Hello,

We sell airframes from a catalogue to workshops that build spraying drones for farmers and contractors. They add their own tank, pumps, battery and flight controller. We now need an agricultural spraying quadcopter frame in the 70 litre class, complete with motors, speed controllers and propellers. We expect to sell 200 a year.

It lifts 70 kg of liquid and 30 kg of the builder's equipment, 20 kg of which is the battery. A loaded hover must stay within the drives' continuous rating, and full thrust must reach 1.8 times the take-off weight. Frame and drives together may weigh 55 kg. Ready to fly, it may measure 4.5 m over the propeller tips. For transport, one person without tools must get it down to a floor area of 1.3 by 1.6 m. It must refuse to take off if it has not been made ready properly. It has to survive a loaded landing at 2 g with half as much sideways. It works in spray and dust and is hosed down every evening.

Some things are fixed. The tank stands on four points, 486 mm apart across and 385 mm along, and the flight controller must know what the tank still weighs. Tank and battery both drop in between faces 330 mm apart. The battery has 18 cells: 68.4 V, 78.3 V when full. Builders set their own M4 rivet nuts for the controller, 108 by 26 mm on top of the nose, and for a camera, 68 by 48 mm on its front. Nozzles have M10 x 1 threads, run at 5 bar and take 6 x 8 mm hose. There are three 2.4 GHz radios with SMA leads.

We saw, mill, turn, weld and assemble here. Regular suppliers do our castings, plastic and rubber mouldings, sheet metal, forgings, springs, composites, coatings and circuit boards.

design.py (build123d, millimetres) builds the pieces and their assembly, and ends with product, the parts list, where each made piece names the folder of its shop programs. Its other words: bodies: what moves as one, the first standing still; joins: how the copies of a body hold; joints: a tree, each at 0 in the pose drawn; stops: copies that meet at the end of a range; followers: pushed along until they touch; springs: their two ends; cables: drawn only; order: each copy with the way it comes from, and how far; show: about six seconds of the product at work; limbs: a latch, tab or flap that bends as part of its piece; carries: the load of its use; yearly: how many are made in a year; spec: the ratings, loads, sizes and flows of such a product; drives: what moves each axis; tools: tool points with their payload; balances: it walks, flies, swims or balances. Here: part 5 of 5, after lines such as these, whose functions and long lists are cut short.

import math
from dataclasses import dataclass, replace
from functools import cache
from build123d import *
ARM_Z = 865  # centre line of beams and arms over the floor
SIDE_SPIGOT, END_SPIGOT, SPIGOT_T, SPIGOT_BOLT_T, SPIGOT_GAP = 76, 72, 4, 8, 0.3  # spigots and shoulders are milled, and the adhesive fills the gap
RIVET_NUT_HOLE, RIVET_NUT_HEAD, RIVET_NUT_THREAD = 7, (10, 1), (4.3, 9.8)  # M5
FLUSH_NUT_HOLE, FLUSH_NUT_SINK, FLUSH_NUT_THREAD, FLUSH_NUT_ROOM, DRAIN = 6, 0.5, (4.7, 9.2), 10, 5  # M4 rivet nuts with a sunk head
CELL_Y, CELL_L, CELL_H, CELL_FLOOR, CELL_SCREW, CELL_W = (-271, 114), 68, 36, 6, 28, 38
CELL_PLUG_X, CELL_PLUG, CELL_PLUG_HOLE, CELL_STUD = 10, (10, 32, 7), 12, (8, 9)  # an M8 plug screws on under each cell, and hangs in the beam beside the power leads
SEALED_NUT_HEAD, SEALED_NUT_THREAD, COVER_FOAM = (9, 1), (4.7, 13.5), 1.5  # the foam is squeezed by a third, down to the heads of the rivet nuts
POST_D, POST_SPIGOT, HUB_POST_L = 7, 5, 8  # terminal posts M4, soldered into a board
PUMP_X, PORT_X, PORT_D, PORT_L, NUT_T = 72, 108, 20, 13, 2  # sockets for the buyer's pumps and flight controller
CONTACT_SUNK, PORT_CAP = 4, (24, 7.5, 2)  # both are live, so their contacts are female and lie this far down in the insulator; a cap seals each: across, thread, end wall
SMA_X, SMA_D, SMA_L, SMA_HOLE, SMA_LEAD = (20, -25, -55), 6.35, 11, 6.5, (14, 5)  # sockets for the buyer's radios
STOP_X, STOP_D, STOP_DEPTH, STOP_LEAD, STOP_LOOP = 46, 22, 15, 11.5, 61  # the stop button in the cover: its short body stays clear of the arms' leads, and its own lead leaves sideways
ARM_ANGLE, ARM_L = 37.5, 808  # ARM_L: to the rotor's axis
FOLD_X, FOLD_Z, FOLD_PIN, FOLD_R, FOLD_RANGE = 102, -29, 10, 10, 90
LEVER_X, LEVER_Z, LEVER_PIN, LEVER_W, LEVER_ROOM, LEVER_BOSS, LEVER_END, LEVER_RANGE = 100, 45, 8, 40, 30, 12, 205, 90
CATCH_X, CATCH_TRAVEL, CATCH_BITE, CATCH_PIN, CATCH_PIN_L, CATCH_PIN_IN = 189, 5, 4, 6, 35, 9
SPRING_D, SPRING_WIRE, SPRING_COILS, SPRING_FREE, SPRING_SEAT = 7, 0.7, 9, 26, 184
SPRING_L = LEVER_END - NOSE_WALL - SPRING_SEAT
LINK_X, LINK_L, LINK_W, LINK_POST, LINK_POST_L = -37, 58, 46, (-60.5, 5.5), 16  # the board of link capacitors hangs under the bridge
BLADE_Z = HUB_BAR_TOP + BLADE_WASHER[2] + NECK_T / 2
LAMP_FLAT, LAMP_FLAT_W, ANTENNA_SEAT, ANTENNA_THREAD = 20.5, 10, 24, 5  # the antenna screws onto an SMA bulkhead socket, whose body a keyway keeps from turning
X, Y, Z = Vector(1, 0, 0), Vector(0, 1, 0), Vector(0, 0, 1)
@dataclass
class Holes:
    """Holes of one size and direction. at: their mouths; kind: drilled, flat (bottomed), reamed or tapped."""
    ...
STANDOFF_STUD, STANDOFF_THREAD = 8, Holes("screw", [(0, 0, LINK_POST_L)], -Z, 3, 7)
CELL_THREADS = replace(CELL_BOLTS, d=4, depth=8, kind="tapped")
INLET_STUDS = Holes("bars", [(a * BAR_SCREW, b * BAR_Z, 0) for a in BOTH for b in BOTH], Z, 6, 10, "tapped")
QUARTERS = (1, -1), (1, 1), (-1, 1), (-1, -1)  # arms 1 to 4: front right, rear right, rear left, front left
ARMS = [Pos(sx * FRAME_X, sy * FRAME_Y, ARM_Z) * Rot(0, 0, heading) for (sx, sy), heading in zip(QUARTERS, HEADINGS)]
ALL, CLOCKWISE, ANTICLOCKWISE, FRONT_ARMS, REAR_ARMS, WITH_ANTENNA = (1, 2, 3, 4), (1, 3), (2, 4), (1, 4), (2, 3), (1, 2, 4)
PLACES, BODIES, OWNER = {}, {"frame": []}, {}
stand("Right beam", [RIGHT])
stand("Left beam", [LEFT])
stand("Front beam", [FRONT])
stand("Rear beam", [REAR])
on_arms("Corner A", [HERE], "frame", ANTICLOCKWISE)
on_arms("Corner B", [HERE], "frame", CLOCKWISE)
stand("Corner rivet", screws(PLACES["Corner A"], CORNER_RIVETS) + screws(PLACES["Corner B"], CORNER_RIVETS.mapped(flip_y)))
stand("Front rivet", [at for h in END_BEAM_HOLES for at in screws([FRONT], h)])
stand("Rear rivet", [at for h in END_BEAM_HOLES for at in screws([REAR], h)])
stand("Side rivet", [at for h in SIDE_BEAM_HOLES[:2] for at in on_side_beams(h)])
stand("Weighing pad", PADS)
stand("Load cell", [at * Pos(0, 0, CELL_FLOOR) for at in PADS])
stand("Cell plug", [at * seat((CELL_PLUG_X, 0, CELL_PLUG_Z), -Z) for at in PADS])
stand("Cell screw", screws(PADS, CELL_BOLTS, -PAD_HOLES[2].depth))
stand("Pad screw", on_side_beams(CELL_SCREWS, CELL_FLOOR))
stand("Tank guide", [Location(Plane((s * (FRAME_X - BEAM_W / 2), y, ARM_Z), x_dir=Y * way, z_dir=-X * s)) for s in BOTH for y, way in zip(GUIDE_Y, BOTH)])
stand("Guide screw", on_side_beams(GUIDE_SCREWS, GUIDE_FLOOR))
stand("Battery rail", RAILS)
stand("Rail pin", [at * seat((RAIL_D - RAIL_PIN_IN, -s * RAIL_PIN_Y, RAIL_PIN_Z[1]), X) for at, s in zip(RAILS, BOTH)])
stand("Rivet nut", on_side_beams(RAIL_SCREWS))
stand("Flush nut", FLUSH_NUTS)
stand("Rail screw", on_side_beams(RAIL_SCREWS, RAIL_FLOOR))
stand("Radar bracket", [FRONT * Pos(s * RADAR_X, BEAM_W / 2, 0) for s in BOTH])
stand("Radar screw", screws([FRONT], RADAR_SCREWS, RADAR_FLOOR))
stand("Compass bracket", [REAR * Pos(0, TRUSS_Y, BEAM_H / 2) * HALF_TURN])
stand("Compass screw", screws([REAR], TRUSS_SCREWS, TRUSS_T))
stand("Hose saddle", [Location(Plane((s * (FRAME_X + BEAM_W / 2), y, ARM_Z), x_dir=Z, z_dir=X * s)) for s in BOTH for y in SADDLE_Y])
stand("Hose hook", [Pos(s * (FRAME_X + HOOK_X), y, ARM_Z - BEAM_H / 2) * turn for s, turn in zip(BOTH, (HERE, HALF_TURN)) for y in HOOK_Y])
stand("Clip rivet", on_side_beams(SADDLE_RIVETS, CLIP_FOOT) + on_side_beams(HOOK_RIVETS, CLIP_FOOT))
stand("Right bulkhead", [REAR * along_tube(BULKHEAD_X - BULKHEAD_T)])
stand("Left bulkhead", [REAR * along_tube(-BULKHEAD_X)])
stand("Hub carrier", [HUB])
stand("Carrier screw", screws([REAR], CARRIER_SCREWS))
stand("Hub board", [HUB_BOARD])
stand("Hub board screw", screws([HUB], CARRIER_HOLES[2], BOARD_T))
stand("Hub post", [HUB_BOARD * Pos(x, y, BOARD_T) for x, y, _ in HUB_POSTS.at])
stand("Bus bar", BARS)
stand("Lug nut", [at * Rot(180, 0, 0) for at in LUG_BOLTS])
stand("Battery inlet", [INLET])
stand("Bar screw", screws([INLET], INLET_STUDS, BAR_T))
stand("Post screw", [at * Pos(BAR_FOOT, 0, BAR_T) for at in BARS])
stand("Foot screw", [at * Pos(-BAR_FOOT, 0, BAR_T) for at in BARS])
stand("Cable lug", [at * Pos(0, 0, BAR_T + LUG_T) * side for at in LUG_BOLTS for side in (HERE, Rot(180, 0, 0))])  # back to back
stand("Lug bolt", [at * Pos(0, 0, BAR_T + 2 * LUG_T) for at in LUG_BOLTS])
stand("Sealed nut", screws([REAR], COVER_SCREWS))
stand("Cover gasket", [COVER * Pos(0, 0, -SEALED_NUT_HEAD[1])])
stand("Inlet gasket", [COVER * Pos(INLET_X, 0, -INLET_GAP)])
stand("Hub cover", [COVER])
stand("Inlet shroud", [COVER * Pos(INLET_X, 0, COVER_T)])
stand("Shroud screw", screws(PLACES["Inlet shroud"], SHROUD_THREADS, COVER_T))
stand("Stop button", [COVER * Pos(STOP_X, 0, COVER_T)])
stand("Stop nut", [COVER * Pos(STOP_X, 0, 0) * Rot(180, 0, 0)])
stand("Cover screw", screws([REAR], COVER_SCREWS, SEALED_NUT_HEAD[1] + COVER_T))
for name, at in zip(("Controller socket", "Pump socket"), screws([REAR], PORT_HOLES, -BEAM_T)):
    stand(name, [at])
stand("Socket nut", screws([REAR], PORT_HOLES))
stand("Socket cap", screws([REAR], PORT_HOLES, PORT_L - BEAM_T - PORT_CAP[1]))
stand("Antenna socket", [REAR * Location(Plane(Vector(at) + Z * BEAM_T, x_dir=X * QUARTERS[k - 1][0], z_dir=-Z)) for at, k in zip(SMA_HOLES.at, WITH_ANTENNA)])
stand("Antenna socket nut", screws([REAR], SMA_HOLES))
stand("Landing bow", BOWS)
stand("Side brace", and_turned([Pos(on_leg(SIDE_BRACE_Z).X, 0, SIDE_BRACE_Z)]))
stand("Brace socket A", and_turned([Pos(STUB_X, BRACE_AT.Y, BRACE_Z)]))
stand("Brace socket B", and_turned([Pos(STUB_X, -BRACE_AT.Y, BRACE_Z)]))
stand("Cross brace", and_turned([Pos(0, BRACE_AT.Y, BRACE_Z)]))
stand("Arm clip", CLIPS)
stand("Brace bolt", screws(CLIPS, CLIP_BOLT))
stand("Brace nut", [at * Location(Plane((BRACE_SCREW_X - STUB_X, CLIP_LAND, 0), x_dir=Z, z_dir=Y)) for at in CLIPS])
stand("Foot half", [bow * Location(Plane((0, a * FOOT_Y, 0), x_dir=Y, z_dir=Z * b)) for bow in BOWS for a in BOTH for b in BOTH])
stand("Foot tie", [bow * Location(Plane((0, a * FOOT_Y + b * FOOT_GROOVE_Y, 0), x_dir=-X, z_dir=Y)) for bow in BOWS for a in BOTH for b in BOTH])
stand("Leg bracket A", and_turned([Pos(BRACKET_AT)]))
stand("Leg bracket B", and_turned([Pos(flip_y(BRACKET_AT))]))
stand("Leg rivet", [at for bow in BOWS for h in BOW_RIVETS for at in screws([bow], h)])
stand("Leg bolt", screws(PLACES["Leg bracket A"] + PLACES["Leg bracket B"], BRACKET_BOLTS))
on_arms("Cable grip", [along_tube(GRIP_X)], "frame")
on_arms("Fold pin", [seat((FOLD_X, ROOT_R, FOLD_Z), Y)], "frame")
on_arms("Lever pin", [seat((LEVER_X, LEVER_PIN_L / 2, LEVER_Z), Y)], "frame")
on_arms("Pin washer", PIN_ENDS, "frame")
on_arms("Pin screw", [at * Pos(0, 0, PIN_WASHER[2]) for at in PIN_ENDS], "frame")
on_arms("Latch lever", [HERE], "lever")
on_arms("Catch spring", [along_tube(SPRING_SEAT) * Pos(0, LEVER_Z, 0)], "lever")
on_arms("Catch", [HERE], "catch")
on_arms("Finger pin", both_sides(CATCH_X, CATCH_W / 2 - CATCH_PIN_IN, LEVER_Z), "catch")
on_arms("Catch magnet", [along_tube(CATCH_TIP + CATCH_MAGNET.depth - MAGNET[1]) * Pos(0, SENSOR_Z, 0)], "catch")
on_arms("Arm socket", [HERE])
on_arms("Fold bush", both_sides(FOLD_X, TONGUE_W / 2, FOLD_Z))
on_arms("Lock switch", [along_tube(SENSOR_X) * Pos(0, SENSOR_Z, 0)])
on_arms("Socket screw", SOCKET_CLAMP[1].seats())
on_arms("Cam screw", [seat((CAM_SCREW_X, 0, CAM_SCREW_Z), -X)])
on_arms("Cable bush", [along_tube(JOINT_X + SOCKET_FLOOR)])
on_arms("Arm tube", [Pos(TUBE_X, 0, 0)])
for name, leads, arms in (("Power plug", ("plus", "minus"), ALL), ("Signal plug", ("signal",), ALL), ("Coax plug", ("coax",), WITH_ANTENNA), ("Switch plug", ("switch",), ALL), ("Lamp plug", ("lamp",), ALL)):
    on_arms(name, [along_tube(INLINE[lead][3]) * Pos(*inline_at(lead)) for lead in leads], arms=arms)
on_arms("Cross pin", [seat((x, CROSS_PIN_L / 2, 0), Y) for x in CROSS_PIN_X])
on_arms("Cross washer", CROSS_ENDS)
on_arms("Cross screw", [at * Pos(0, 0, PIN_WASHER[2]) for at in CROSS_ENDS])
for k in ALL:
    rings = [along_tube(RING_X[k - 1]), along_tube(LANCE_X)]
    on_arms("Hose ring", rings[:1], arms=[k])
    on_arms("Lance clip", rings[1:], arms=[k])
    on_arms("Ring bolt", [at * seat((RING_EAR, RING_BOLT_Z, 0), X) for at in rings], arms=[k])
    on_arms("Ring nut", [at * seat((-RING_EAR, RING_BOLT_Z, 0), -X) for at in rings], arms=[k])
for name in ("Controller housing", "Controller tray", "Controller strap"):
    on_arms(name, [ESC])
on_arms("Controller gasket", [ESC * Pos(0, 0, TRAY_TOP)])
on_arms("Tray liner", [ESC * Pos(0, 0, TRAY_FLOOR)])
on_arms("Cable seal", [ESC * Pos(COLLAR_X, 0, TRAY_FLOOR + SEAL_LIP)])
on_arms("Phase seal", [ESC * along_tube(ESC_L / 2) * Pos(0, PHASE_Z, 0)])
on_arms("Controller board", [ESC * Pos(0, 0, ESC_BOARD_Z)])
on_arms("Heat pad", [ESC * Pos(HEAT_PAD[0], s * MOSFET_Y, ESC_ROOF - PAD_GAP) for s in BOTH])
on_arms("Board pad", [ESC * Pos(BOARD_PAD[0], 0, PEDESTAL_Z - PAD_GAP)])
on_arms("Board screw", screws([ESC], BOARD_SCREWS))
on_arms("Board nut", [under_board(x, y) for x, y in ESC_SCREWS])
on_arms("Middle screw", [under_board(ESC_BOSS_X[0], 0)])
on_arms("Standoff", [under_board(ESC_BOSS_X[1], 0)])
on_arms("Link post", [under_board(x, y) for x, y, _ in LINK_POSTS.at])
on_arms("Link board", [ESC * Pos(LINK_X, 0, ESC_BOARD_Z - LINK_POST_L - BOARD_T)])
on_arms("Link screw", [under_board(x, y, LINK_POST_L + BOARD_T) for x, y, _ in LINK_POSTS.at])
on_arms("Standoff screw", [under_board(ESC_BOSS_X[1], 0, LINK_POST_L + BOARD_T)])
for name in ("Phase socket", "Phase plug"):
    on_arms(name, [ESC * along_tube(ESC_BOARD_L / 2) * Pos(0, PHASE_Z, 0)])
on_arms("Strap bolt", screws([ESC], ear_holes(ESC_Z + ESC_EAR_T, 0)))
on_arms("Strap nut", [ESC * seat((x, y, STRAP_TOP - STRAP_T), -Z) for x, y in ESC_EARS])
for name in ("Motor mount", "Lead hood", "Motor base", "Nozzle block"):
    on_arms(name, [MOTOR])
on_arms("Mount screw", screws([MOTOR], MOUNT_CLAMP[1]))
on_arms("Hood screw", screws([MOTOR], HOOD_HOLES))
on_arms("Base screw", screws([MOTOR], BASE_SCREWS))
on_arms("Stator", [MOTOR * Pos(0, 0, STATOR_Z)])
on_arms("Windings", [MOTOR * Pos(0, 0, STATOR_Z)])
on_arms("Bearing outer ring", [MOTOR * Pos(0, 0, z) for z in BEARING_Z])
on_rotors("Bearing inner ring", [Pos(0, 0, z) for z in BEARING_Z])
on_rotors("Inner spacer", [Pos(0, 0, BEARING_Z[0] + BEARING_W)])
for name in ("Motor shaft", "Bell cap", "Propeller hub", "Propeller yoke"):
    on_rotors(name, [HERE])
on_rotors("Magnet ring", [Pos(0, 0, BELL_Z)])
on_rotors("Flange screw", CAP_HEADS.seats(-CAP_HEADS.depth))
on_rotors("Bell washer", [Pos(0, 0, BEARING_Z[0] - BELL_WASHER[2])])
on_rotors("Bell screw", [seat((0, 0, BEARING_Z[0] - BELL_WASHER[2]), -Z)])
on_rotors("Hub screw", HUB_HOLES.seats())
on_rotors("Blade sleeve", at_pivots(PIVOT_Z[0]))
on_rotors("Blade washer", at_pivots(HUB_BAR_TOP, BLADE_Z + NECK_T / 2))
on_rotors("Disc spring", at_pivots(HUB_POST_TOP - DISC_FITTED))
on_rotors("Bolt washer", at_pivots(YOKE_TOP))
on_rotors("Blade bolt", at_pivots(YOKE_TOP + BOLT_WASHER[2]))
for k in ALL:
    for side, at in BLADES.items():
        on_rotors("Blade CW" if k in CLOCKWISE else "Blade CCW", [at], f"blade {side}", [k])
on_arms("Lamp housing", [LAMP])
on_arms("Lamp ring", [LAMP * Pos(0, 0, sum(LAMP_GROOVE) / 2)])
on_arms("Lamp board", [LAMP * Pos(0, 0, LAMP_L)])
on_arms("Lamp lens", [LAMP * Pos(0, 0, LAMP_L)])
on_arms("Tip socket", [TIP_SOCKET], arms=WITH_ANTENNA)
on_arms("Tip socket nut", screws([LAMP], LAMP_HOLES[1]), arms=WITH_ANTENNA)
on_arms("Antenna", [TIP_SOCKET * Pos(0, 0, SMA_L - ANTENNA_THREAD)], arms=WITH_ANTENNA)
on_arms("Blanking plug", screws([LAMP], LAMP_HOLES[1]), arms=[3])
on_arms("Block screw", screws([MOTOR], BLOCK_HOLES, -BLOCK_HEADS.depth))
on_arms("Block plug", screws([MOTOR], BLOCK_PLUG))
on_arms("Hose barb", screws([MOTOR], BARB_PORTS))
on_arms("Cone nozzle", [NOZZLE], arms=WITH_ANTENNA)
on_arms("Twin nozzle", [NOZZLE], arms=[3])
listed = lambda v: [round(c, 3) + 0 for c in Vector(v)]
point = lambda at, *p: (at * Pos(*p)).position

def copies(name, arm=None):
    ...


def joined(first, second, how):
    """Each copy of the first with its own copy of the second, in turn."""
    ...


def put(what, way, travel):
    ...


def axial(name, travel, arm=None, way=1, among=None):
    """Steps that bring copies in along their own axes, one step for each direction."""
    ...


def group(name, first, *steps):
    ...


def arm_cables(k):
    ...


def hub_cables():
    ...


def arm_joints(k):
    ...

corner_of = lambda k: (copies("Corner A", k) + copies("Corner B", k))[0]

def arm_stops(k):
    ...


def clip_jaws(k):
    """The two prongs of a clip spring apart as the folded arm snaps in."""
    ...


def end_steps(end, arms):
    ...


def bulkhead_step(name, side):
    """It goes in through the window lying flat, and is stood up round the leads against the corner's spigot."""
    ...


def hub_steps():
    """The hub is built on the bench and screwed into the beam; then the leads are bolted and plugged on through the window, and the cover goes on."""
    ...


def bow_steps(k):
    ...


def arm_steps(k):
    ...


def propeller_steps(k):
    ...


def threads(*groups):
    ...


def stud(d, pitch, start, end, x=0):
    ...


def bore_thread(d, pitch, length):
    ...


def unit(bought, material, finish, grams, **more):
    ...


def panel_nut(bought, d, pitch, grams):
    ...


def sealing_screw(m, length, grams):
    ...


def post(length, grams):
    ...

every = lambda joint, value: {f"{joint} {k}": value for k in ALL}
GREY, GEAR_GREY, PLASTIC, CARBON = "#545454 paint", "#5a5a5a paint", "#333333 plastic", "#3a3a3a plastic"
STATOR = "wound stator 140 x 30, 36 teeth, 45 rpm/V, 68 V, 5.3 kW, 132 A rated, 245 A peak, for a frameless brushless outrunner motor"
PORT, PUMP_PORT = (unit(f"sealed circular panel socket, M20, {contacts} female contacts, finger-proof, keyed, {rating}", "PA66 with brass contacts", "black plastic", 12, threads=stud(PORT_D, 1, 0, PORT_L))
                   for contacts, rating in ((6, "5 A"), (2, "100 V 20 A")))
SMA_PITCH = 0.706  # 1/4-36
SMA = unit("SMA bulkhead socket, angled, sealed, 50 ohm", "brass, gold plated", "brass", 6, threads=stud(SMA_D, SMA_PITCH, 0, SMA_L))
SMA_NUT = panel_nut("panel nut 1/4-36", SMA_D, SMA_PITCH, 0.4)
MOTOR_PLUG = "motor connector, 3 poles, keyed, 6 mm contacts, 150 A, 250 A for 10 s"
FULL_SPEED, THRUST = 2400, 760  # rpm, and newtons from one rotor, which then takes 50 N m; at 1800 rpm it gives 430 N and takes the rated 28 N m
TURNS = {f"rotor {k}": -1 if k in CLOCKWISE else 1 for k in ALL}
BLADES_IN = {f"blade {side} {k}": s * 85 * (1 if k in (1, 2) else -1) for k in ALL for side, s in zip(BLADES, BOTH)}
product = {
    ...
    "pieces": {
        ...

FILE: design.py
        "Disc spring": unit("disc spring DIN 2093 C 31.5 x 16.3 x 0.8, 1.85 high, stainless", "stainless spring steel 301", "stainless steel", 3.6, flexible=True),
        "Carrier screw": sealing_screw(5, 10, 2.3), "Shroud screw": sealing_screw(4, 10, 1.4), "Board screw": sealing_screw(3, 20, 1.2), "Hub post": post(HUB_POST_L, 1.8), "Link post": post(LINK_POST_L, 3.6),
        "Standoff": unit("standoff M3 x 16, male and female, 8 mm stud", "brass, nickel plated", "nickel", 3.5, threads=stud(3, 0.5, 0, -STANDOFF_STUD) + threads(STANDOFF_THREAD)),
        "Sealed nut": unit("blind rivet nut M4, flat head, closed end, sheet 0.5-3, stainless", "stainless steel 304", "stainless steel", 2.6, set=True,
                           threads=threads(Holes("screw", [(0, 0, -SEALED_NUT_THREAD[0])], -Z, 4, SEALED_NUT_THREAD[1] - SEALED_NUT_THREAD[0]))),
        "Fold bush": unit("flanged composite bush 10 x 12 x 12, flange 18", "mild steel strip with sintered bronze and PTFE lining", "tin-plated steel", 4.2),
        "Rivet nut": unit("blind rivet nut M5, flat head, sheet 0.5-3, steel", "zinc steel", "zinc steel", 1.96, set=True,
                          threads=threads(Holes("screw", [(0, 0, -RIVET_NUT_THREAD[0])], -Z, 5, RIVET_NUT_THREAD[1] - RIVET_NUT_THREAD[0]))),
        "Flush nut": unit("blind rivet nut M4, small countersunk head, sheet 0.5-3, steel", "zinc steel", "zinc steel", 1.1, set=True,
                          threads=threads(Holes("screw", [(0, 0, -FLUSH_NUT_THREAD[0])], -Z, 4, FLUSH_NUT_THREAD[1] - FLUSH_NUT_THREAD[0]))),
        "Blanking plug": unit("blanking plug for a 6.5 mm hole, 3.5 mm panel, EPDM", "rubber EPDM", "black rubber", 0.5, flexible=True),
        "Foot tie": unit("cable tie 3.6 x 300, nylon, 180 N", "pa66", "black plastic", 1.4, flexible=True),
        "Hose saddle": unit("pipe saddle clip 20 mm, nylon", "pa66", PLASTIC, 4), "Hose hook": unit("hose hook 20 mm, one hole, nylon", "pa66", PLASTIC, 4),

        "Load cell": unit("button load cell 100 kg, 5 V bridge, IP67, with M8 connector, 4 pins", "aluminium 6061-T6", "aluminium", 110,
                          threads=threads(CELL_THREADS) + stud(CELL_STUD[0], 1, 0, -CELL_STUD[1], CELL_PLUG_X)),
        "Cell plug": unit("moulded cable connector M8, female, 4 pins, keyed, IP67", "TPU with brass contacts", "black plastic", 5, threads=bore_thread(CELL_STUD[0], 1, CELL_PLUG[2])),
        "Battery inlet": unit("battery connector for bus bars, 2 poles, keyed, anti-spark, 100 V, 500 A, 1000 A for 10 s", "PA66 with copper blades", "#d8d8d8 plastic", 230, threads=threads(INLET_STUDS)),
        "Cable lug": unit("sleeved tube lug 16 mm2, M6", "copper, tinned", "tin", 6),
        "Power plug": unit("in-line connector, 1 pole, 8 mm contact, keyed, locking, IP67, 150 A, 300 A for 10 s", "PA66 with copper contacts", "black plastic", 20),
        "Signal plug": unit("in-line connector M8, 3 pins, keyed, IP67", "TPU with brass contacts", "black plastic", 8), "Coax plug": unit("in-line SMA connector, sealed, 50 ohm", "brass, gold plated", "brass", 6),
        "Switch plug": unit("in-line connector M5, 3 pins, keyed, IP67", "TPU with brass contacts", "black plastic", 3),
        "Lamp plug": unit("in-line connector M5, 2 pins, keyed, IP67", "TPU with brass contacts", "black plastic", 3),
        "Phase socket": unit(MOTOR_PLUG, "PA66 with copper contacts", "black plastic", 16), "Phase plug": unit(MOTOR_PLUG, "PA66 with copper contacts", "black plastic", 20),
        "Controller socket": PORT, "Pump socket": PUMP_PORT, "Socket nut": panel_nut("panel nut M20 x 1", PORT_D, 1, 2.4),
        "Socket cap": unit("sealing cap M20 x 1 for a circular socket, with gasket, IP67", "pa66", "black plastic", 2.5, threads=bore_thread(PORT_D, 1, PORT_CAP[1])),
        "Stop button": unit("latching stop button M22, red, turn to release, changeover contact, 15 mm deep, IP67, with side lead", "PA66 with brass contacts", "#c02020 plastic", 25,
                            threads=stud(STOP_D, 1.5, 0, -STOP_DEPTH)),
        "Stop nut": panel_nut("panel nut M22 x 1.5", STOP_D, 1.5, 3),
        "Antenna socket": SMA, "Antenna socket nut": SMA_NUT, "Tip socket": SMA, "Tip socket nut": SMA_NUT,
        "Lock switch": unit("Hall switch 6 x 12, 3.3 V, unipolar, on at 28 mT, off at 22 mT, potted, with lead", "brass, nickel plated", "nickel", 2.5),
        "Arm tube": unit("carbon fibre tube 55 x 51, roll-wrapped, glass veil, ground to h9, cut and drilled to order", "carbon fibre epoxy", CARBON, 370),
        "Blade CW": unit("folding propeller blade 61 inch, carbon fibre, clockwise", "carbon fibre epoxy", "#484848 plastic", 340),
        "Blade CCW": unit("folding propeller blade 61 inch, carbon fibre, anticlockwise", "carbon fibre epoxy", "#484848 plastic", 340),
        "Stator": unit(STATOR, "electrical steel M270-35A", "steel", 1080), "Windings": unit(STATOR, "copper", "copper", 480),
        "Magnet ring": unit("rotor ring 152 x 41 with 42 NdFeB magnets, for a frameless brushless outrunner motor", "mild steel with NdFeB", "#303030 paint", 625),
        "Heat pad": unit("thermal gap pad 65 x 13 x 2, 6 W/mK", "silicone", "grey rubber", 5), "Board pad": unit("thermal gap pad 50 x 16 x 2, 6 W/mK, punched", "silicone", "grey rubber", 4.5),
        "Antenna": unit("rod antenna 2.4 GHz, 169 mm, sealed SMA plug", "TPE over brass", "black plastic", 22, threads=bore_thread(SMA_D, SMA_PITCH, ANTENNA_THREAD)),
        "Hose barb": unit("hose barb fitting M10x1, hose 6 mm, straight, stainless", "stainless steel 316", "stainless steel", 13, threads=stud(10, 1, -1, -8)),
        "Cone nozzle": unit("hollow cone spray nozzle with check valve, M10x1, 5 bar", "acetal (POM)", "#e0e0e0 plastic", 26, threads=stud(10, 1, 0, -7)),
        "Twin nozzle": unit("twin fan spray nozzle, M10x1, 5 bar", "acetal (POM)", "#e0e0e0 plastic", 32, threads=stud(10, 1, 0, -7)),
    },
    "bodies": BODIES,
    "joins": [
        *[[corner_of(k), f"{beam} beam-1", "glue"] for k in ALL for beam in ("Front" if k in FRONT_ARMS else "Rear", "Right" if QUARTERS[k - 1][0] > 0 else "Left")],
        *joined("Right bulkhead", "Rear beam", "press"), *joined("Left bulkhead", "Rear beam", "press"), *joined("Lug nut", "Bus bar", "press"), *joined("Rail pin", "Battery rail", "press"),
        *joined("Hub post", "Hub board", "solder"), *joined("Link post", "Controller board", "solder"), *joined("Phase socket", "Controller board", "solder"),
        *joined("Side brace", "Landing bow", "weld"), *joined("Brace socket A", "Landing bow", "weld"), *joined("Brace socket B", "Landing bow", "weld"),
        *joined("Leg bracket A", "Landing bow", "glue"), *joined("Leg bracket B", "Landing bow", "glue"),
        *joined("Foot half", "Landing bow", "glue"), *[[tie, f"Foot half-{k - k % 2 + half}", "tie"] for k, tie in enumerate(copies("Foot tie")) for half in (1, 2)],
        *joined("Finger pin", "Catch", "press"), *joined("Fold bush", "Arm socket", "press"), *joined("Catch magnet", "Catch", "press"), *joined("Lock switch", "Arm socket", "glue"),
        *joined("Arm socket", "Arm tube", "clamp"), *joined("Motor mount", "Arm tube", "clamp"), *joined("Hose ring", "Arm tube", "clamp"), *joined("Lance clip", "Arm tube", "clamp"),
        *joined("Controller strap", "Arm tube", "clamp"), *joined("Cable seal", "Controller tray", "press"), *joined("Phase seal", "Controller housing", "press"),
        *[[f"Cable grip-{k}", corner_of(k), "press"] for k in ALL],
        *joined("Stator", "Motor base", "glue"), *joined("Bearing outer ring", "Motor base", "press"), *joined("Bearing inner ring", "Motor shaft", "press"), *joined("Magnet ring", "Bell cap", "glue"),
        *joined("Lamp board", "Lamp housing", "glue"), *joined("Lamp lens", "Lamp housing", "glue"), *joined("Tray liner", "Controller tray", "glue"),
    ],
    "joints": [joint for k in ALL for joint in arm_joints(k)],
    "stops": [stop for k in ALL for stop in arm_stops(k)],
    "limbs": [jaw for k in ALL for jaw in clip_jaws(k)],
    "followers": [{"joint": jaw["name"], "between": [jaw["name"], f"Arm tube-{k}"], "toward": -1} for k in ALL for jaw in clip_jaws(k)],
    "springs": [{"copy": f"Catch spring-{k}", "from": [f"catch {k}", listed(point(ARMS[k - 1], SPRING_SEAT, 0, LEVER_Z))],
                 "to": [f"lever {k}", listed(point(ARMS[k - 1], SPRING_SEAT + SPRING_L, 0, LEVER_Z))]} for k in ALL],
    "drives": [{"joint": f"rotor {k}", "by": [f"Stator-{k}", f"Magnet ring-{k}"], "rated": 28, "peak": 52, "speed": FULL_SPEED * 6, "brake": False} for k in ALL],
    "tools": [{"on": "Load cell-1", "at": [0, sum(CELL_Y) / 2, ARM_Z], "payload_kg": 70}],  # the buyer's tank stands on all four cells
    "balances": True,  # it flies, once the buyer has fitted battery and flight controller
    # 68.4 V (18 cells, 78.3 V at most): battery inlet, 500 A and 1000 A for 10 s -> bus bars -> a pair of 16 mm2 leads, with plugs in the arm, to each controller board: 90 A rated, 220 A for seconds.
    # The main rail has no fuse, as is usual in flight: the battery's own management guards it against shorts, heat and deep discharge.
    # Each controller board's bridge, with the link board's capacitors -> motor plug -> windings: 132 A rated, 245 A peak. Shunts measure each phase; at 300 A a comparator opens all six switches.
    # The gates empty through diodes in 0.4 us, and the drivers wait 0.9 us (0.69 at least) before they close the other switch of a leg.
    # No brake, no encoder: it commutates from the back voltage. The signal lead carries CAN, by which it is armed and given its speed.
    # 12 V, 1 A on each controller board, from its own converter -> gate drivers, 3.3 V regulator, and, each through its own current limit, the lamp and the arm's lock switch.
    # Each controller reports its lock switch over CAN, and the hub board reports both sides of the stop button's changeover contact.
    # While no motor is driven, none starts until all four catches report shut and the button released; a missing report counts as open or pressed, and so do contacts that disagree.
    # In the air an open catch gives a warning, and neither catch nor button stops anything.
    # 68.4 V, 10 A fuse on the hub board -> pump socket. 12 V, 1 A, behind a fuse of its own -> flight controller's socket; 5 V, limited to 0.1 A -> four load cells (-> weighing converter).
    # Both fuses are ceramic cartridges that break 10 kA at 125 V DC; a short behind them draws 2 kA.
    # The stop button halts no running motor: the radio disarms the drives, and pulling the battery isolates all. Each antenna's coax ends in a socket under the rear beam.
    "cables": [*hub_cables(), *[c for k in ALL for c in arm_cables(k)]],
    "order": [
        # Beams and corners are bonded empty in a flat jig, the rivet drill is run through both there, the rivets are set, and the swarf is blown out
        end_steps("Front", FRONT_ARMS), end_steps("Rear", REAR_ARMS), {"put": ["@front end"]}, put(["Right beam-1", "Left beam-1"], Y, SIDE_SPIGOT + 5), put("@rear end", Y, SIDE_SPIGOT + 5),
        *axial("Corner rivet", 20), *axial("Front rivet", 20), *axial("Rear rivet", 20), *axial("Side rivet", 20), *axial("Rivet nut", 12), *axial("Flush nut", 12),
        *axial("Hose saddle", 10), put(copies("Hose hook"), -Z, 20), *axial("Clip rivet", 15),
        # Only now are the leads drawn in, in braided sleeves, with a fish tape: from the window to the open rear roots, and on from there to the front roots and the cells' holes
        # Bulkheads, grips and seals are slit with a knife to take them; each arm's leads are plugged to the frame's before it is pinned on
        bulkhead_step("Right bulkhead-1", 1), bulkhead_step("Left bulkhead-1", -1), *axial("Sealed nut", 18),
        bow_steps(1), bow_steps(2), group("gear", "@bow 1", put(copies("Cross brace"), -X, 75), put("@bow 2", -X, 75), put(copies("Brace nut"), Z, 30), *axial("Brace bolt", 50)),
        put("@gear", -Z, 120), *axial("Leg bolt", 25),
        *[group(f"pad {k}", f"Weighing pad-{k}", put(f"Load cell-{k}", Z, 35), put(copies("Cell screw")[2 * k - 2:2 * k], -Z, 15), put(f"Cell plug-{k}", -Z, 10)) for k in ALL],
        put([f"@pad {k}" for k in ALL], Z, CELL_PLUG[1]), *axial("Pad screw", 50),
        *axial("Tank guide", 10), *axial("Guide screw", 60), put("Battery rail-1", -X, 10), put("Battery rail-2", X, 10), *axial("Rail screw", 60), *axial("Rail pin", 20),
        put(copies("Radar bracket"), -Y, 10), *axial("Radar screw", 25), put("Compass bracket-1", Z, 10), *axial("Compass screw", 20),
        {"put": ["Controller socket-1", "Pump socket-1"], "path": [[0, 0, 34], [0, 60, 0]]}, {"put": copies("Antenna socket"), "path": [[0, 0, 32], [0, 60, 0]]},
        *axial("Socket nut", 15), *axial("Socket cap", 10), *axial("Antenna socket nut", 15),
        *[step for k in ALL for step in arm_steps(k)],
        *hub_steps(),
        *[step for k in ALL for step in propeller_steps(k)],
    ],
    "show": [
        {"move": {rotor: way * 1440 for rotor, way in TURNS.items()}, "seconds": 3, "steady": True},
        {"move": {**BLADES_IN, **every("catch", CATCH_TRAVEL)}, "seconds": 0.7},
        {"move": every("lever", LEVER_RANGE), "seconds": 0.5},
        {"move": every("fold", FOLD_RANGE), "seconds": 1},
        {"move": every("fold", 0), "seconds": 1},
        {"move": every("lever", 0), "seconds": 0.4},
        {"move": {**dict.fromkeys(BLADES_IN, 0), **every("catch", 0)}, "seconds": 0.6},
    ],
    "carries": [{"on": copies("Load cell"), "newtons": 780}],
    "spec": {"grams": 44000, "volts": 68.4,
             "loads": [{"on": "Propeller hub-1", "newtons": THRUST, "way": [0, 0, 1], "at": listed(point(ARMS[0], ARM_L, 0, BLADE_Z))}],
             # Each nozzle block takes two hoses, feed and return; pumps and hoses are the buyer's
             "flows": [{"of": "water", "bar": 5, "in": listed(point(barb, 0, 0, 24)), "out": listed(point(PLACES["Cone nozzle"][0], 0, 0, 37)), "bore": 2.5} for barb in PLACES["Hose barb"][:2]]},
}
